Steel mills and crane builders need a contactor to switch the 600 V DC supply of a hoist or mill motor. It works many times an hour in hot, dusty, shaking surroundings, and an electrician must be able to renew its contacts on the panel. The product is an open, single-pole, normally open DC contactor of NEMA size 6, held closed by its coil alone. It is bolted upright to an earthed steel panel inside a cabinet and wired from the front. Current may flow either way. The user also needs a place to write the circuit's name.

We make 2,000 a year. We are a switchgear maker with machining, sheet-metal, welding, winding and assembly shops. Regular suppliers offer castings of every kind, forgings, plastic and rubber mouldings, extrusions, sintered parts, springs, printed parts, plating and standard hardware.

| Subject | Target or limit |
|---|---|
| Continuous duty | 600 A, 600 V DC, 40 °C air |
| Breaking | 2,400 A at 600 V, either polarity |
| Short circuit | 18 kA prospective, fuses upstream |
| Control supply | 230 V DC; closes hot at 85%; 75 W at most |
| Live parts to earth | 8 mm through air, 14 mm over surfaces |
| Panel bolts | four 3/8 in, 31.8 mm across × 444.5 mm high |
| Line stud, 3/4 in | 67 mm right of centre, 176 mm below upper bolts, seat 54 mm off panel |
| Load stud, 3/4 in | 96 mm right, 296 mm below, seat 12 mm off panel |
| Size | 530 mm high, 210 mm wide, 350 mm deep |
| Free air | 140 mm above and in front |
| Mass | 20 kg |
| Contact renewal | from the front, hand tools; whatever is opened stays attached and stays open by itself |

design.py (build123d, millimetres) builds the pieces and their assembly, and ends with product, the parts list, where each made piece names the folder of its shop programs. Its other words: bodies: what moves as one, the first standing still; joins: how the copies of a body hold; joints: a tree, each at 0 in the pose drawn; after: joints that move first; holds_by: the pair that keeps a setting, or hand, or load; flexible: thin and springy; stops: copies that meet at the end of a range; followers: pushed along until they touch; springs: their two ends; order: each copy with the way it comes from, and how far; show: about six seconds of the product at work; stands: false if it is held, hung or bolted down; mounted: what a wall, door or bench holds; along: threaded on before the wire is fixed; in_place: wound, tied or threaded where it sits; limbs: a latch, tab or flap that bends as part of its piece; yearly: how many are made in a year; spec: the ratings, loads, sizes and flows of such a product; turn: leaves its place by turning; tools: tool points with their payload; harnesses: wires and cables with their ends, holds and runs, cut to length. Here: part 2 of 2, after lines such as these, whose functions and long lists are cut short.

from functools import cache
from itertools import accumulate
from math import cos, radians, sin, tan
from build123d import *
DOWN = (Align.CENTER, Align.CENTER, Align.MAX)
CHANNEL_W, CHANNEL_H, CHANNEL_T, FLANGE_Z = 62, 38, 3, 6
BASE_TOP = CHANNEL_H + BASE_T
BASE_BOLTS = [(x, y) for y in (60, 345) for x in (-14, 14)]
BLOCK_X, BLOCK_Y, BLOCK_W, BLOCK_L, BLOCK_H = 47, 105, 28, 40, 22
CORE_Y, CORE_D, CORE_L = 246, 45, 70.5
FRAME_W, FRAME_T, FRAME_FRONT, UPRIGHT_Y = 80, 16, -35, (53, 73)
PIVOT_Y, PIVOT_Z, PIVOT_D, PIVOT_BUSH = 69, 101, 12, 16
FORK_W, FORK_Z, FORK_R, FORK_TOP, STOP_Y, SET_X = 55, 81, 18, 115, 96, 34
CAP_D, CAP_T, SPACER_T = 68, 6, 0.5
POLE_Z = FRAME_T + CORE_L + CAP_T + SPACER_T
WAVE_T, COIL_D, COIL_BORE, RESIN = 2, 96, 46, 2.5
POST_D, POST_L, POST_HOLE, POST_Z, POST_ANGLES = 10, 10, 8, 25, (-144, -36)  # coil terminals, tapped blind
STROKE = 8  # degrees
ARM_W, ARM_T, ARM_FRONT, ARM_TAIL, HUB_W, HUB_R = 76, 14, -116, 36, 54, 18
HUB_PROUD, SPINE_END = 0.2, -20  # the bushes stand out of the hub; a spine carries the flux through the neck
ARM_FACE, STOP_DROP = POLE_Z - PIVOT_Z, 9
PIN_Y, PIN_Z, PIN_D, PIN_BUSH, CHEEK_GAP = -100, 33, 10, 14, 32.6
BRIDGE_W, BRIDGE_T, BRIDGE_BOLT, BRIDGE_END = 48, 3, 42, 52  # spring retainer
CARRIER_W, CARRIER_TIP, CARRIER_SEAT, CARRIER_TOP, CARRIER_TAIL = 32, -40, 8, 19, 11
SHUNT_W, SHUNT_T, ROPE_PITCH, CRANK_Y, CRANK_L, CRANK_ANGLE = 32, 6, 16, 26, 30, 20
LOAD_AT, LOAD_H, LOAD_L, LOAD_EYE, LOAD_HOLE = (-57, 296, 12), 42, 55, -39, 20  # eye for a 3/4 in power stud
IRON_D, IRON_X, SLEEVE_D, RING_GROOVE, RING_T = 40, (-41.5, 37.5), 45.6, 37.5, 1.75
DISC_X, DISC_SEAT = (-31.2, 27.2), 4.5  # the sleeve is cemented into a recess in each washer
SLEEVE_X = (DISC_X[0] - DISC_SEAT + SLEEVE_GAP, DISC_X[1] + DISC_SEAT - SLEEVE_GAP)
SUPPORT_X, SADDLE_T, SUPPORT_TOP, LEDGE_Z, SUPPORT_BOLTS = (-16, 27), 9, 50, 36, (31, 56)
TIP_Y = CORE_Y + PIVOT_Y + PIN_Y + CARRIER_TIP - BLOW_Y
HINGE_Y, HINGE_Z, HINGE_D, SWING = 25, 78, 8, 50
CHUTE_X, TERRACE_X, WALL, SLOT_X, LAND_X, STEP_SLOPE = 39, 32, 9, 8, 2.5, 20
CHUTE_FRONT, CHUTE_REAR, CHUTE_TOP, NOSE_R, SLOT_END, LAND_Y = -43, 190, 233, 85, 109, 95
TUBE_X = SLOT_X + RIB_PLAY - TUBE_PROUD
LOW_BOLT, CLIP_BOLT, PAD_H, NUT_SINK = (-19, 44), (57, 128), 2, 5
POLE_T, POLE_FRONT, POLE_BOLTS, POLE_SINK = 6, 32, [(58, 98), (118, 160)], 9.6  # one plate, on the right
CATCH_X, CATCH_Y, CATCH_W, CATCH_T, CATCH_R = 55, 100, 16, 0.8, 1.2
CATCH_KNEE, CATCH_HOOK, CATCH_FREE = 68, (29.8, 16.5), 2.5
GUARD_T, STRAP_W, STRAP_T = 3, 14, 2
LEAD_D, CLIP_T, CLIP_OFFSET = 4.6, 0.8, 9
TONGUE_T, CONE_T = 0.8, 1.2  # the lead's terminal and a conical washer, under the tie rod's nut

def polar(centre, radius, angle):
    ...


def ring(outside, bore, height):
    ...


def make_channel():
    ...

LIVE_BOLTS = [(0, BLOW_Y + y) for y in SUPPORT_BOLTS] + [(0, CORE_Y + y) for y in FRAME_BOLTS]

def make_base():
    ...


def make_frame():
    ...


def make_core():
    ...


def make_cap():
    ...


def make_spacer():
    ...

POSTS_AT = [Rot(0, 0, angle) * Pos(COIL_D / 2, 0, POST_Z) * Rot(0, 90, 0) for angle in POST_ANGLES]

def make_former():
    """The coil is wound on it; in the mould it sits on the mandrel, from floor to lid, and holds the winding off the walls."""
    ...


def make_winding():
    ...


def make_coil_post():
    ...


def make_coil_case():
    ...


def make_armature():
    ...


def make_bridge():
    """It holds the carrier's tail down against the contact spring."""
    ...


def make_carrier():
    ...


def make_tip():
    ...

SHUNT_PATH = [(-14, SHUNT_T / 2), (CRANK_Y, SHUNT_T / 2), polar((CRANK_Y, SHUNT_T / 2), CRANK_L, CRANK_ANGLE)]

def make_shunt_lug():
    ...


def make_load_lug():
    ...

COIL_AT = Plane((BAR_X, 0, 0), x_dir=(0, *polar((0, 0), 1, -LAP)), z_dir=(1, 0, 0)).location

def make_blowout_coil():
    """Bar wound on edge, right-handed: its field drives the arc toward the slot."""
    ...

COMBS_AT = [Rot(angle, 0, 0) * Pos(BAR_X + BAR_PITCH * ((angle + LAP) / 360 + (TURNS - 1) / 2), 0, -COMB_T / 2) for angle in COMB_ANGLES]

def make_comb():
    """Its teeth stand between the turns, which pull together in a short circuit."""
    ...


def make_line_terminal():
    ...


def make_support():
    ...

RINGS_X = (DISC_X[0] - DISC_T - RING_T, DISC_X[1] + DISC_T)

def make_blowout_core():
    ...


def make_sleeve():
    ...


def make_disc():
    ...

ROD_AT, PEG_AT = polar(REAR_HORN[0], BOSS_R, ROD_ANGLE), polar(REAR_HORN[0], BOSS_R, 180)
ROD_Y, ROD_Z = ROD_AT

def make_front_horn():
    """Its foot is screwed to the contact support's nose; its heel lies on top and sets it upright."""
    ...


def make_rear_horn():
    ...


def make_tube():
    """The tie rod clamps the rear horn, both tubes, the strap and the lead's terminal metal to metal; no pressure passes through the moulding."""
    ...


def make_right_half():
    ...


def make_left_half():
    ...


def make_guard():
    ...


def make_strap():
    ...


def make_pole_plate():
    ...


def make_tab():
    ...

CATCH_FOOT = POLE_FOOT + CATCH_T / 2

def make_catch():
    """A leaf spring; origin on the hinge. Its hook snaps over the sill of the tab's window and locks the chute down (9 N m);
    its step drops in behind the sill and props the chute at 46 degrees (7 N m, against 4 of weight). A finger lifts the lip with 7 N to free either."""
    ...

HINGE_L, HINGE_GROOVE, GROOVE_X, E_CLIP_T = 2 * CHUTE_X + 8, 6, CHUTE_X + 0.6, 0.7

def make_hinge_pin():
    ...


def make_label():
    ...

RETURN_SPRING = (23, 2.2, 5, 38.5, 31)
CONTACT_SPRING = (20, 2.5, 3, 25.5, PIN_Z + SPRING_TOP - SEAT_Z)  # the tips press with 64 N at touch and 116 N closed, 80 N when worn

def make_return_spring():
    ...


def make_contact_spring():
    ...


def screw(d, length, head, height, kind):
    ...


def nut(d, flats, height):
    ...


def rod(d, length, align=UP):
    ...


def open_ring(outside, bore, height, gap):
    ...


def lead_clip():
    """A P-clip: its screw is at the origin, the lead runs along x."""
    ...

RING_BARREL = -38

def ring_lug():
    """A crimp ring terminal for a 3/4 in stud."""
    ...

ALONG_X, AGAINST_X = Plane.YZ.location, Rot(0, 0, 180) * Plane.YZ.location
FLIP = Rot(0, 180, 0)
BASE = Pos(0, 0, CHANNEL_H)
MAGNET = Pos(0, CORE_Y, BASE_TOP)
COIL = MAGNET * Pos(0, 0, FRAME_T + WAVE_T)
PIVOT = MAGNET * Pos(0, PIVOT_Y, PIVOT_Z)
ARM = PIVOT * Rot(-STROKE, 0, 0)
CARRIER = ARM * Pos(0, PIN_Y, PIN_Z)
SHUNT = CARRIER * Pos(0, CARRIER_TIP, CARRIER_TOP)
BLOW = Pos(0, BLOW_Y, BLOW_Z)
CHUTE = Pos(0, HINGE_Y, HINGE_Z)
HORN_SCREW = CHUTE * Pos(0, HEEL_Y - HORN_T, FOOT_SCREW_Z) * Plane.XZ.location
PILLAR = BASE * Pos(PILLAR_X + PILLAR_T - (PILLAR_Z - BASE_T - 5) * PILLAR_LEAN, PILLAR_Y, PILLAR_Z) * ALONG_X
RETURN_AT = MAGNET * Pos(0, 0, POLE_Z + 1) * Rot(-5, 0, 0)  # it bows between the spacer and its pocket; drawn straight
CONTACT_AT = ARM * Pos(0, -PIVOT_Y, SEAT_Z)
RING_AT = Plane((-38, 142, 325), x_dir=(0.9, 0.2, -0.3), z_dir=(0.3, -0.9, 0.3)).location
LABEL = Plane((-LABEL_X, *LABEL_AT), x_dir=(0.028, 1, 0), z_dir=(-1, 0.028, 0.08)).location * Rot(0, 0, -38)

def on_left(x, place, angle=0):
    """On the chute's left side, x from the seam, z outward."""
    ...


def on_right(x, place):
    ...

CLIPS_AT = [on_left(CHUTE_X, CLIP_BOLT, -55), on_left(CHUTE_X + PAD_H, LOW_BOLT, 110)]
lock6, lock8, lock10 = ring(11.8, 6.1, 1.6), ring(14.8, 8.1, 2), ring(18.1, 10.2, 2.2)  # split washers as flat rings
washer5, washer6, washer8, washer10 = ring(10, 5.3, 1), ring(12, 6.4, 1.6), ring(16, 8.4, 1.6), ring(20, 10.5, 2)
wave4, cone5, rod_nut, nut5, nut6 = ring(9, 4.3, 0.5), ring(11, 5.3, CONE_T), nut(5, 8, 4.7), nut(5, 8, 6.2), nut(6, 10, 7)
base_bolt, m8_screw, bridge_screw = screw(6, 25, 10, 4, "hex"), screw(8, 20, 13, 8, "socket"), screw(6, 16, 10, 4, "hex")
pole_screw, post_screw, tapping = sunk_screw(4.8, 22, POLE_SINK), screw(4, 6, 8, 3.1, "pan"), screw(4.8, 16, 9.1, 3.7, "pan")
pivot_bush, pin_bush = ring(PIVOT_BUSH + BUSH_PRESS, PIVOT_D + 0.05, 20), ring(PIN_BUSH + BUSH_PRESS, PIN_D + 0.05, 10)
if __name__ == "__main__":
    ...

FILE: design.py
    post, tip, disc, comb, tube, clip = make_coil_post(), make_tip(), make_disc(), make_comb(), make_tube(), lead_clip()
    circlip, e_clip = open_ring(48, RING_GROOVE, RING_T, 4), open_ring(12, HINGE_GROOVE, E_CLIP_T, 5.2)
    under = [BASE * Pos(*p) * FLIP for p in LIVE_BOLTS]
    under_core, under_tip = MAGNET * FLIP, BLOW * Pos(0, TIP_Y, LEDGE_Z) * FLIP
    rod_ends = [on_left(CHUTE_X + STRAP_T + TONGUE_T, ROD_AT), on_right(CHUTE_X + STRAP_T, ROD_AT)]
    assembly = Compound(children=[
        Location() * make_channel(),  # Channel-1
        BASE * make_base(),  # Insulating base-1
        *[Pos(*p, BASE_TOP) * washer6 for p in BASE_BOLTS],  # Washer M6
        *[Pos(*p, BASE_TOP + 1.6) * base_bolt for p in BASE_BOLTS],  # Base bolt
        *[Pos(*p, CHANNEL_H - CHANNEL_T) * FLIP * nut6 for p in BASE_BOLTS],  # Nut M6
        MAGNET * make_frame(),  # Magnet frame-1
        MAGNET * Pos(0, 0, FRAME_T) * make_core(),  # Magnet core-1
        *[p * washer8 for p in (*under, PILLAR)],  # Washer M8
        *[p * lock8 for p in (*[p * Pos(0, 0, 1.6) for p in (*under, PILLAR)], MAGNET * Pos(0, 0, POLE_Z))],  # Lock washer M8
        *[p * Pos(0, 0, 3.6) * m8_screw for p in under],  # Screw M8
        PILLAR * Pos(0, 0, 3.6) * screw(8, 25, 13, 8, "socket"),  # Pillar screw-1
        *[p * washer10 for p in (under_core, SHUNT * Pos(0, 0, SHUNT_T))],  # Washer M10
        *[p * lock10 for p in (under_core * Pos(0, 0, 2), under_tip, SHUNT * Pos(0, 0, SHUNT_T + 2))],  # Lock washer M10
        under_core * Pos(0, 0, 4.2) * screw(10, 35, 16, 10, "socket"),  # Core screw-1
        MAGNET * Pos(0, 0, FRAME_T) * ring(61, 51, WAVE_T),  # Spring washer-1
        COIL * make_former(),  # Coil former-1
        COIL * make_winding(),  # Coil winding-1
        COIL * make_coil_case(),  # Coil case-1
        *[COIL * p * post for p in POSTS_AT],  # Coil terminal
        *[COIL * p * Pos(0, 0, POST_L) * wave4 for p in POSTS_AT],  # Wave washer M4
        *[COIL * p * Pos(0, 0, POST_L + 0.5) * post_screw for p in POSTS_AT],  # Terminal screw
        MAGNET * Pos(0, 0, FRAME_T + CORE_L) * make_cap(),  # Core cap-1
        MAGNET * Pos(0, 0, POLE_Z - SPACER_T) * make_spacer(),  # Non-magnetic spacer-1
        MAGNET * Pos(0, 0, POLE_Z + 2) * m8_screw,  # Cap screw-1
        MAGNET * Pos(0, STOP_Y, PIVOT_Z - STOP_DROP - 5.3) * screw(8, 20, 13, 5.3, "hex"),  # Stop screw-1
        MAGNET * Pos(0, STOP_Y, FORK_Z) * nut(8, 13, 4),  # Stop nut-1
        RETURN_AT * make_return_spring(),  # Return spring-1
        ARM * make_armature(),  # Armature-1
        *[ARM * side * Pos(0, 0, HUB_W / 2 + HUB_PROUD - 20) * pivot_bush for side in (AGAINST_X, ALONG_X)],  # Pivot bush
        PIVOT * ALONG_X * Pos(0, 0, -FRAME_W / 2) * rod(PIVOT_D, FRAME_W),  # Pivot pin-1
        PIVOT * Pos(SET_X, 0, PIVOT_D / 2 + 12) * rod(5, 12, DOWN),  # Set screw-1
        MAGNET * Pos(SET_X, PIVOT_Y, FORK_TOP) * nut(5, 8, 2.5),  # Set screw nut-1
        CARRIER * make_carrier(),  # Contact carrier-1
        *[CARRIER * side * Pos(0, 0, CARRIER_W / 2 - 10) * pin_bush for side in (AGAINST_X, ALONG_X)],  # Carrier bush
        CARRIER * ALONG_X * Pos(0, 0, -25) * rod(PIN_D, 50),  # Carrier pin-1
        CONTACT_AT * make_contact_spring(),  # Contact spring-1
        ARM * Pos(0, -PIVOT_Y, ARM_T / 2) * make_bridge(),  # Spring retainer-1
        *[p * lock6 for p in (*[ARM * Pos(x, -PIVOT_Y, ARM_T / 2 + BRIDGE_T) for x in (-BRIDGE_BOLT, BRIDGE_BOLT)], HORN_SCREW)],  # Lock washer M6
        *[ARM * Pos(x, -PIVOT_Y, ARM_T / 2 + BRIDGE_T + 1.6) * bridge_screw for x in (-BRIDGE_BOLT, BRIDGE_BOLT)],  # Retainer screw
        BLOW * Pos(0, TIP_Y, SUPPORT_TOP) * tip,  # Contact tip-1
        CARRIER * Pos(0, CARRIER_TIP, CARRIER_SEAT) * FLIP * tip,  # Contact tip-2
        under_tip * Pos(0, 0, 2.2) * screw(10, 25, 16, 6.4, "hex"),  # Fixed tip screw-1
        SHUNT * Pos(0, 0, SHUNT_T + 4.2) * screw(10, 30, 16, 6.4, "hex"),  # Moving tip screw-1
        SHUNT * make_shunt_lug(),  # Shunt lug-1
        Pos(LOAD_AT) * make_load_lug(),  # Load terminal-1
        BLOW * make_support(),  # Contact support-1
        BLOW * COIL_AT * make_blowout_coil(),  # Blowout coil-1
        *[BLOW * p * comb for p in COMBS_AT],  # Turn spacer
        BLOW * make_line_terminal(),  # Line terminal-1
        BLOW * ALONG_X * Pos(0, 0, SLEEVE_X[0]) * make_sleeve(),  # Core sleeve-1
        BLOW * ALONG_X * make_blowout_core(),  # Blowout core-1
        *[BLOW * Pos(x, 0) * side * disc for x, side in zip(DISC_X, (ALONG_X, AGAINST_X))],  # Insulating washer
        *[BLOW * ALONG_X * Pos(0, 0, x) * circlip for x in RINGS_X],  # Circlip
        CHUTE * make_left_half(),  # Left chute half-1
        CHUTE * make_right_half(),  # Right chute half-1
        CHUTE * make_front_horn(),  # Front arc horn-1
        CHUTE * make_rear_horn(),  # Rear arc horn-1
        *[side(TUBE_X, ROD_AT) * tube for side in (on_left, on_right)],  # Distance tube
        CHUTE * Pos(0, CHUTE_REAR + GUARD_T) * Plane.XZ.location * make_guard(),  # End guard-1
        CHUTE * Pos(0, ROD_Y, ROD_Z) * make_strap(),  # Guard strap-1
        on_right(50, ROD_AT) * rod(5, 100, DOWN),  # Tie rod-1
        *[p * cone5 for p in rod_ends],  # Conical washer
        *[p * Pos(0, 0, CONE_T) * rod_nut for p in rod_ends],  # Tie rod nut
        *[p * nut5 for p in (on_right(CHUTE_X - NUT_SINK + 1, LOW_BOLT), CLIPS_AT[1] * Pos(0, 0, CLIP_T))],  # Nut M5
        *[p * clip for p in CLIPS_AT],  # Lead clip
        CLIPS_AT[0] * Pos(0, 0, CLIP_T) * tapping,  # Clip screw-1
        HORN_SCREW * Pos(0, 0, 1.6) * screw(6, 20, 10, 6, "socket"),  # Horn screw-1
        on_right(45.5, LOW_BOLT) * rod(5, 95, DOWN),  # Front rod-1
        RING_AT * ring_lug(),  # Ring lug-1
        on_right(CHUTE_X, (0, 0)) * make_pole_plate(),  # Pole plate-1
        on_right(CHUTE_X - NUT_SINK, LOW_BOLT) * washer5,  # Washer M5-1
        *[on_right(CHUTE_X + POLE_T, p) * pole_screw for p in POLE_BOLTS],  # Pole screw
        CHUTE * Pos(0, POLE_FRONT) * Plane.XZ.location * make_tab(),  # Catch tab-1
        CHUTE * Pos(CATCH_X, 0) * make_catch(),  # Catch spring-1
        BASE * Pos(CATCH_X, CATCH_Y, BLOCK_H + CATCH_T) * tapping,  # Catch screw-1
        CHUTE * ALONG_X * make_hinge_pin(),  # Hinge pin-1
        *[CHUTE * side * Pos(0, 0, GROOVE_X + 0.05) * e_clip for side in (AGAINST_X, ALONG_X)],  # E-clip
        CHUTE * LABEL * make_label(),  # Label-1
    ])


def at(place, *point):
    return [round(v, 2) for v in (place * Pos(*point or (0, 0, 0))).position]


def way(place, *direction):
    return [round(v, 3) for v in (place * Pos(*direction)).position - place.position]


def copies(name, *numbers):
    return [f"{name}-{n}" for n in numbers]


def put(*names, way=(0, 0, 1), travel=60):
    return {"put": list(names), "from": list(way), "travel": travel}


def shunt_rope(side):
    """One of the two bare tinned copper ropes."""
    # Its ends are pressed flat and welded over the lugs; drawn round and butted
    step, (x, y, z) = side * ROPE_PITCH / 2, LOAD_AT
    ends = {"lug": {"on": "Shunt lug-1", "by": "weld", "at": at(SHUNT, step, *SHUNT_PATH[-1]), "out": way(SHUNT, 0, *polar((0, 0), 1, CRANK_ANGLE))},
            "load": {"on": "Load terminal-1", "by": "weld", "at": [x - SHUNT_T / 2, y + step, z + LOAD_H], "out": [0, 0, 1]}}
    return {"name": "Shunt rope " + "AB"[side > 0], "after": "Load terminal-1", "ends": ends,
            "runs": [["lug", 240 + 10 * side, [step - 14, 280 + step, 216], [-50, y + 1.3 * step, 180], [x - 4, y + step, 110], "load"]],
            "wires": [["LOAD", "lug.1", "load.1", "95 mm2 flex bare grey", 300]]}


def made(folder, material, finish, **more):
    return {"folder": folder, "material": material, "finish": finish, **more}


LEAD_WAY = [[-44.3, 8.5, 101.5], [-66, 7, 108], [-59, -3, 142], [-45, -6, 184], [-37, -1, 218], [-36, 30, 241], [-44, 84, 242], [-48, 124, 266]]
LEFT, RIGHT, FRONT, BELOW, LIFT = (-1, 0, 0), (1, 0, 0), (0, -1, 0), (0, 0, -1), way(ARM, 0, 0, 1)

product = {
    "name": "DC contactor, NEMA size 6",
    "yearly": 2000,
    "pieces": {
        "Channel": made("channel", "steel DC01", "zinc steel"),
        "Insulating base": made("base", "SMC", "#221f1e plastic"),
        "Magnet frame": made("frame", "mild steel S235", "zinc steel"),
        "Magnet core": made("core", "mild steel S235", "zinc steel"),
        "Core cap": made("cap", "mild steel S235", "zinc steel"),
        "Non-magnetic spacer": made("spacer", "phosphor bronze", "phosphor bronze"),
        "Coil former": made("former", "insulation winding", "#5a3a22 plastic"),
        "Coil winding": made("winding", "copper winding", "copper"),
        "Coil case": made("coil_case", "cast epoxy", "#262622 plastic"),
        "Coil terminal": made("coil_post", "brass C360", "brass"),
        "Return spring": made("return_spring", "spring steel", "blackened steel"),
        "Armature": made("armature", "mild steel S235", "zinc steel"),
        "Contact carrier": made("carrier", "brass CC754S", "tin"),
        "Contact spring": made("contact_spring", "spring steel", "blackened steel"),
        "Spring retainer": made("bridge", "steel DC01", "zinc steel"),
        "Contact tip": made("tip", "copper ETP", "brass"),
        "Shunt lug": made("shunt_lug", "copper ETP", "tin"),
        "Load terminal": made("load_lug", "copper ETP", "tin"),
        "Contact support": made("support", "brass CC754S", "tin"),
        "Blowout coil": made("blowout_coil", "copper ETP", "tin"),
        "Turn spacer": made("comb", "GPO-3 laminate", "#d8d6cc plastic"),
        "Line terminal": made("line_terminal", "copper ETP", "tin"),
        "Core sleeve": made("sleeve", "insulation winding", "#5a3a22 plastic"),
        "Blowout core": made("blowout_core", "mild steel S235", "zinc steel"),
        "Insulating washer": made("disc", "GPO-3 laminate", "#d8d6cc plastic"),
        "Left chute half": made("left_half", "BMC", "#55534e plastic"),
        "Right chute half": made("right_half", "BMC", "#55534e plastic"),
        "Front arc horn": made("front_horn", "brass CC754S", "nickel"),
        "Rear arc horn": made("rear_horn", "brass CC754S", "nickel"),
        "Distance tube": made("tube", "brass C360", "nickel"),
        "End guard": made("guard", "GPO-3 laminate", "#221f1e plastic"),
        "Guard strap": made("strap", "steel DC01", "brass"),
        "Pole plate": made("pole_plate", "mild steel S235", "zinc steel"),
        "Catch tab": made("tab", "mild steel S235", "zinc steel"),
        "Catch spring": made("catch", "steel C45", "zinc steel", flexible=True),
        "Hinge pin": made("hinge_pin", "free-cutting steel 11SMnPb30", "zinc steel"),
        "Label": made("label", "polyester film", "white plastic"),
        **{f"Washer M{d}": {"bought": f"ISO7089 M{d}"} for d in (5, 6, 8, 10)},
        "Base bolt": {"bought": "ISO4017 M6x25"},
        "Nut M6": {"bought": "ISO7040 M6"},
        "Wave washer M4": {"bought": "DIN137 M4"},
        "Conical washer": {"bought": "DIN 6796 conical spring washer M5", "material": "spring steel", "finish": "zinc steel", "grams": 1},  # drawn pressed flat
        **{f"Lock washer M{d}": {"bought": f"DIN 127 spring lock washer M{d}", "material": "spring steel", "finish": "zinc steel", "grams": grams} for d, grams in ((6, 1), (8, 2), (10, 3))},
        "Screw M8": {"bought": "ISO4762 M8x20"},
        "Pillar screw": {"bought": "ISO4762 M8x25"},
        "Core screw": {"bought": "ISO4762 M10x35"},
        "Spring washer": {"bought": "wave spring washer 51 x 61 x 0.5 for a 62 bearing, 3.5 high when free", "material": "spring steel", "finish": "blackened steel", "grams": 4},  # drawn as the room it fills
        "Terminal screw": {"bought": "ISO7045 M4x6", "finish": "brass"},
        "Cap screw": {"bought": "ISO4762 M8x20", "material": "phosphor bronze", "finish": "phosphor bronze"},
        "Stop screw": {"bought": "ISO4017 M8x20"},
        "Stop nut": {"bought": "ISO4035 M8"},
        "Pivot bush": {"bought": "ISO 2795 oiled sintered bronze bush 12 x 16 x 20", "material": "sintered bronze", "finish": "phosphor bronze", "grams": 12},
        "Carrier bush": {"bought": "ISO 2795 oiled sintered bronze bush 10 x 14 x 10", "material": "sintered bronze", "finish": "phosphor bronze", "grams": 5},
        "Pivot pin": {"bought": "ISO2338 12x80"},  # h8, so that it can be drawn
        "Carrier pin": {"bought": "ISO2338 10x50"},
        "Set screw": {"bought": "ISO4026 M5x12"},
        "Set screw nut": {"bought": "ISO4035 M5"},
        "Retainer screw": {"bought": "ISO4017 M6x16"},
        "Fixed tip screw": {"bought": "ISO4017 M10x25", "material": "phosphor bronze", "finish": "phosphor bronze"},
        "Moving tip screw": {"bought": "ISO4017 M10x30", "material": "phosphor bronze", "finish": "phosphor bronze"},
        "Circlip": {"bought": "DIN 471 circlip 40 x 1.75", "material": "spring steel", "finish": "zinc steel", "grams": 6, "flexible": True},  # drawn without its ears
        "Tie rod": {"bought": "ROD M5x100"},
        "Tie rod nut": {"bought": "ISO4032 M5"},
        "Nut M5": {"bought": "ISO7040 M5"},
        "Lead clip": {"bought": "P-clip 5 mm for M5", "material": "steel DC01", "finish": "zinc steel", "grams": 2},
        "Clip screw": {"bought": "TAPPING 4.8x16", "finish": "brass"},
        "Horn screw": {"bought": "ISO4762 M6x20", "material": "phosphor bronze", "finish": "phosphor bronze"},
        "Front rod": {"bought": "ROD M5x95"},
        "Ring lug": {"bought": "crimp ring terminal 4 mm2 for a 3/4 in stud", "material": "copper", "finish": "tin", "grams": 8},
        "Pole screw": {"bought": "ISO 7050 countersunk tapping screw ST4.8 x 22", "material": "steel", "finish": "zinc steel", "grams": 2.5,
                       "threads": [{"male": True, "d": 4.8, "pitch": -1.6, "from": [0, 0, -3], "to": [0, 0, -22]}]},
        "Catch screw": {"bought": "TAPPING 4.8x16"},
        "E-clip": {"bought": "DIN6799 6"},
    },
    "bodies": {  # the hinge pin is free to turn in both the chute and the base
        "base": ["Channel-1"],
        "armature": ["Armature-1", *copies("Pivot bush", 1, 2), "Carrier pin-1", "Spring retainer-1", *copies("Lock washer M6", 1, 2), *copies("Retainer screw", 1, 2)],
        "carrier": ["Contact carrier-1", *copies("Carrier bush", 1, 2), "Contact tip-2", "Shunt lug-1", "Washer M10-2", "Lock washer M10-3", "Moving tip screw-1"],
        "chute": ["Left chute half-1", "Right chute half-1", "Rear arc horn-1", "End guard-1", "Guard strap-1", "Tie rod-1", "Front rod-1", "Washer M5-1", "Clip screw-1", "Ring lug-1",
                  *[copy for name in ("Distance tube", "Conical washer", "Tie rod nut", "Nut M5", "Lead clip", "Pole screw", "E-clip") for copy in copies(name, 1, 2)],
                  "Pole plate-1", "Catch tab-1", "Hinge pin-1", "Label-1"]},
    "joins": [
        ["Blowout coil-1", "Contact support-1", "solder"], ["Blowout coil-1", "Line terminal-1", "solder"],  # silver-brazed by torch
        *[["Coil winding-1", post, "solder"] for post in copies("Coil terminal", 1, 2)],
        ["Coil winding-1", "Coil former-1", "glue"],  # varnish
        *[["Coil case-1", insert, "overmould"] for insert in ("Coil former-1", "Coil winding-1", *copies("Coil terminal", 1, 2))],
        *[[bush, "Armature-1", "press"] for bush in copies("Pivot bush", 1, 2)],
        *[[bush, "Contact carrier-1", "press"] for bush in copies("Carrier bush", 1, 2)],
        ["Carrier pin-1", "Armature-1", "press"],
        *[["Core sleeve-1", piece, "glue"] for piece in ("Blowout core-1", *copies("Insulating washer", 1, 2))],  # class F epoxy seals the joints; the circlips carry the core
        *[[comb, "Blowout coil-1", "glue"] for comb in copies("Turn spacer", 1, 2)],
        *[[clip, "Blowout core-1", "snap"] for clip in copies("Circlip", 1, 2)],
        ["Catch tab-1", "Pole plate-1", "weld"],  # a fillet behind the tab
        ["Label-1", "Left chute half-1", "glue"]],
    "joints": [
        {"name": "close", "type": "hinge", "on": "base", "moves": "armature", "at": at(PIVOT), "axis": [1, 0, 0], "range": [0, STROKE]},
        {"name": "wipe", "type": "hinge", "on": "armature", "moves": "carrier", "at": at(CARRIER), "axis": [1, 0, 0], "range": [-6, 0]},  # new tips turn it by 5.4
        {"name": "chute", "type": "hinge", "on": "base", "moves": "chute", "at": at(CHUTE), "axis": [1, 0, 0], "range": [0, SWING], "holds_by": ["catch", "Catch tab-1"]}],
    "stops": [
        {"joint": "close", "at": 0, "between": ["Armature-1", "Stop screw-1"]},
        {"joint": "close", "at": STROKE, "between": ["Armature-1", "Non-magnetic spacer-1"]},
        {"joint": "wipe", "at": 0, "between": ["Contact carrier-1", "Spring retainer-1"]},
        {"joint": "chute", "at": 0, "between": ["Pole plate-1", "Insulating base-1"]},
        {"joint": "chute", "at": SWING, "between": ["Left chute half-1", "Insulating base-1"]}],
    "limbs": [{"name": "catch", "of": "Catch spring-1", "box": [[-CATCH_W, -25, CATCH_FOOT + 1], [CATCH_W, CATCH_KNEE, 50]],
               "at": at(CHUTE, CATCH_X, CATCH_KNEE, CATCH_FOOT), "axis": [-1, 0, 0], "range": [0, 8]}],  # it bends all along; drawn turning at its knee
    "followers": [{"joint": "wipe", "between": ["Contact tip-2", "Contact tip-1"], "toward": 1}, {"joint": "catch", "between": ["catch", "Catch tab-1"], "toward": -1}],
    "springs": [
        {"copy": "Return spring-1", "from": ["base", at(RETURN_AT)], "to": ["armature", at(RETURN_AT, 0, 0, RETURN_SPRING[4])]},
        {"copy": "Contact spring-1", "from": ["armature", at(CONTACT_AT)], "to": ["carrier", at(CONTACT_AT, 0, 0, CONTACT_SPRING[4])]}],
    "harnesses": [
        shunt_rope(-1), shunt_rope(1),
        {"name": "Horn lead", "after": "Ring lug-1",  # once installed, it ties the rear horn to the load stud; the way through the base's duct takes 304, chute up or down
         "ends": {"horn": {"on": "Tie rod-1", "by": "ring M5", "at": at(CHUTE, -CHUTE_X - STRAP_T, *ROD_AT), "out": [0, -0.9, -0.44], "row": [-1, 0, 0]},
                  "stud": {"on": "Ring lug-1", "drawn": "Ring lug-1", "by": "ring M20", "at": at(RING_AT, 0, RING_BARREL, 0), "out": way(RING_AT, 0, -1, 0)}},  # crimped on, and free until installed
         "holds": {f"c{n}": {"by": f"Lead clip-{n}", "at": at(place, 0, CLIP_OFFSET, LEAD_D / 2 + CLIP_T), "along": way(place, 1, 0, 0)} for n, place in enumerate(CLIPS_AT, 1)},
         "runs": [{"via": ["horn", 98, [-42, 112, 260], "c1", 111, [-42, 40, 165], "c2", 312, *LEAD_WAY, "stud"], "dressed": True}],
         "wires": [["HORN", "horn.1", "stud.1", "4 mm2 silicone 600 V grey"]]}],
    "order": [
        {"group": "blowout", "steps": [
            put("Contact support-1"), put("Blowout coil-1", way=LEFT, travel=80), put("Line terminal-1", way=LEFT),
            *[put(f"Turn spacer-{n}", way=way(place, 0, 1, 0), travel=30) for n, place in enumerate(COMBS_AT, 1)],
            put("Core sleeve-1", way=LEFT, travel=80), put("Blowout core-1", way=LEFT, travel=90),
            put("Insulating washer-1", way=LEFT), put("Insulating washer-2", way=RIGHT), put("Circlip-1", way=LEFT), put("Circlip-2", way=RIGHT),
            put("Contact tip-1"), put("Lock washer M10-2", way=BELOW, travel=20), put("Fixed tip screw-1", way=BELOW, travel=30),
            put("Front arc horn-1"), put("Lock washer M6-3", way=FRONT, travel=20), put("Horn screw-1", way=FRONT, travel=30)]},
        {"group": "magnet", "steps": [put("Magnet frame-1"), put("Magnet core-1", travel=120), *[put(name, way=BELOW) for name in ("Washer M10-1", "Lock washer M10-1", "Core screw-1")]]},
        {"group": "coil", "steps": [put("Coil former-1"), {"put": ["Coil winding-1"], "in_place": "wound"}, put("Coil terminal-1", way=LEFT), put("Coil terminal-2", way=RIGHT), put("Coil case-1"),  # cast round them
                                    *[put(f"{name}-{n}", way=way(place, 0, 0, 1), travel=20) for n, place in enumerate(POSTS_AT, 1) for name in ("Wave washer M4", "Terminal screw")]]},
        {"group": "carrier", "steps": [put("Contact carrier-1"), put("Carrier bush-1", way=LEFT), put("Carrier bush-2", way=RIGHT)]},  # bushes go in to depth under a stepped mandrel
        {"group": "armature", "steps": [
            put("Armature-1"), put("Pivot bush-1", way=LEFT), put("Pivot bush-2", way=RIGHT), put("Contact spring-1", way=LIFT), put("@carrier", way=LIFT),
            put("Carrier pin-1", way=RIGHT), put("Spring retainer-1", way=LIFT), put(*copies("Lock washer M6", 1, 2), way=LIFT), put(*copies("Retainer screw", 1, 2), way=LIFT)]},
        {"group": "shunt", "steps": [put("Shunt lug-1"), put("Load terminal-1", way=LEFT)]},  # the ropes are welded on at the bench, and the lugs tinned after
        {"group": "pole", "steps": [put("Pole plate-1"), put("Catch tab-1", way=FRONT)]},
        {"group": "chute", "steps": [
            put("Right chute half-1"), put("@pole", way=RIGHT), put(*copies("Pole screw", 1, 2), way=RIGHT),
            put("Rear arc horn-1", way=LEFT), put("Left chute half-1", way=LEFT), put("Distance tube-1", way=LEFT), put("Distance tube-2", way=RIGHT),
            put("End guard-1", way=(0, 1, 0)), put("Guard strap-1", way=(0, 1, 0), travel=90),
            put("Tie rod-1", "Front rod-1", way=LEFT, travel=110), put(*copies("Lead clip", 1, 2), "Label-1", "Conical washer-1", way=LEFT),
            put("Clip screw-1", "Tie rod nut-1", "Nut M5-2", way=LEFT), put("Washer M5-1", "Conical washer-2", way=RIGHT), put("Tie rod nut-2", "Nut M5-1", way=RIGHT), put("Ring lug-1", way=LEFT)]},
        put("Channel-1"), put("Insulating base-1"), put(*copies("Washer M6", 1, 2, 3, 4)), put(*copies("Base bolt", 1, 2, 3, 4)), put(*copies("Nut M6", 1, 2, 3, 4), way=BELOW),
        put("@magnet"), put("@blowout"),
        *[put(*copies(f"{kind} M8", 1, 2, 3, 4), way=BELOW) for kind in ("Washer", "Lock washer", "Screw")], *[put(name, way=RIGHT) for name in ("Washer M8-5", "Lock washer M8-5", "Pillar screw-1")],
        put("Spring washer-1", travel=120), put("@coil", travel=120), put("Core cap-1"), put("Non-magnetic spacer-1"), put("Lock washer M8-6"), put("Cap screw-1"),
        put("Stop nut-1"), put("Stop screw-1"), put("Return spring-1"), put("@armature", way=LIFT, travel=80), put("Pivot pin-1", way=RIGHT, travel=90), put("Set screw-1"), put("Set screw nut-1"),
        put("Contact tip-2", way=LEFT), put("@shunt", way=LEFT, travel=100), *[put(name, way=LIFT) for name in ("Washer M10-2", "Lock washer M10-3", "Moving tip screw-1")],
        put("Catch spring-1"), put("Catch screw-1", travel=20),
        {"put": ["@chute"], "turn": {"at": at(CHUTE), "axis": [1, 0, 0], "angle": SWING - 2}, "path": [[0, -8, 3], [0, -45, 0], [0, -60, 200]]},  # its window goes on over the catch spring's lip
        put("Hinge pin-1", way=LEFT, travel=100), put(*copies("E-clip", 1, 2), travel=12)],
    "show": [{"move": {"close": STROKE}, "seconds": 0.6}, {"move": {"close": 0}, "seconds": 0.5}, {"move": {"chute": SWING}, "seconds": 1.4},
             {"move": {"close": STROKE}, "seconds": 1}, {"move": {"close": 0}, "seconds": 0.8}, {"move": {"chute": 0}, "seconds": 1.4}],
    "spec": {
        "volts": 600, "amps": 600, "ka": 18, "watts_lost": 125, "cooling": "AN", "ip": "IP00", "grams": 17000, "size": [476, None, None],  # the kA hold behind fuses
        "mates": [["Channel-1", "holes 31.8 x 444.5"], *[[lug, "lug for a 3/4 in stud"] for lug in ("Line terminal-1", "Load terminal-1", "Ring lug-1")]],
        "swap": {"pull": [0, 0, 1], "grip": "Channel-1", "release": "four panel bolts and two stud nuts", "live": False, "tools": True},
        "work": [{"drive": "close", "by": "motor", "out": "wipe", "travel": 5}]},
    "stands": False,
    "mounted": ["Channel-1", "Load terminal-1"],  # the panel holds the channel; the load terminal hangs on its ropes until it is bolted to the panel's stud
}
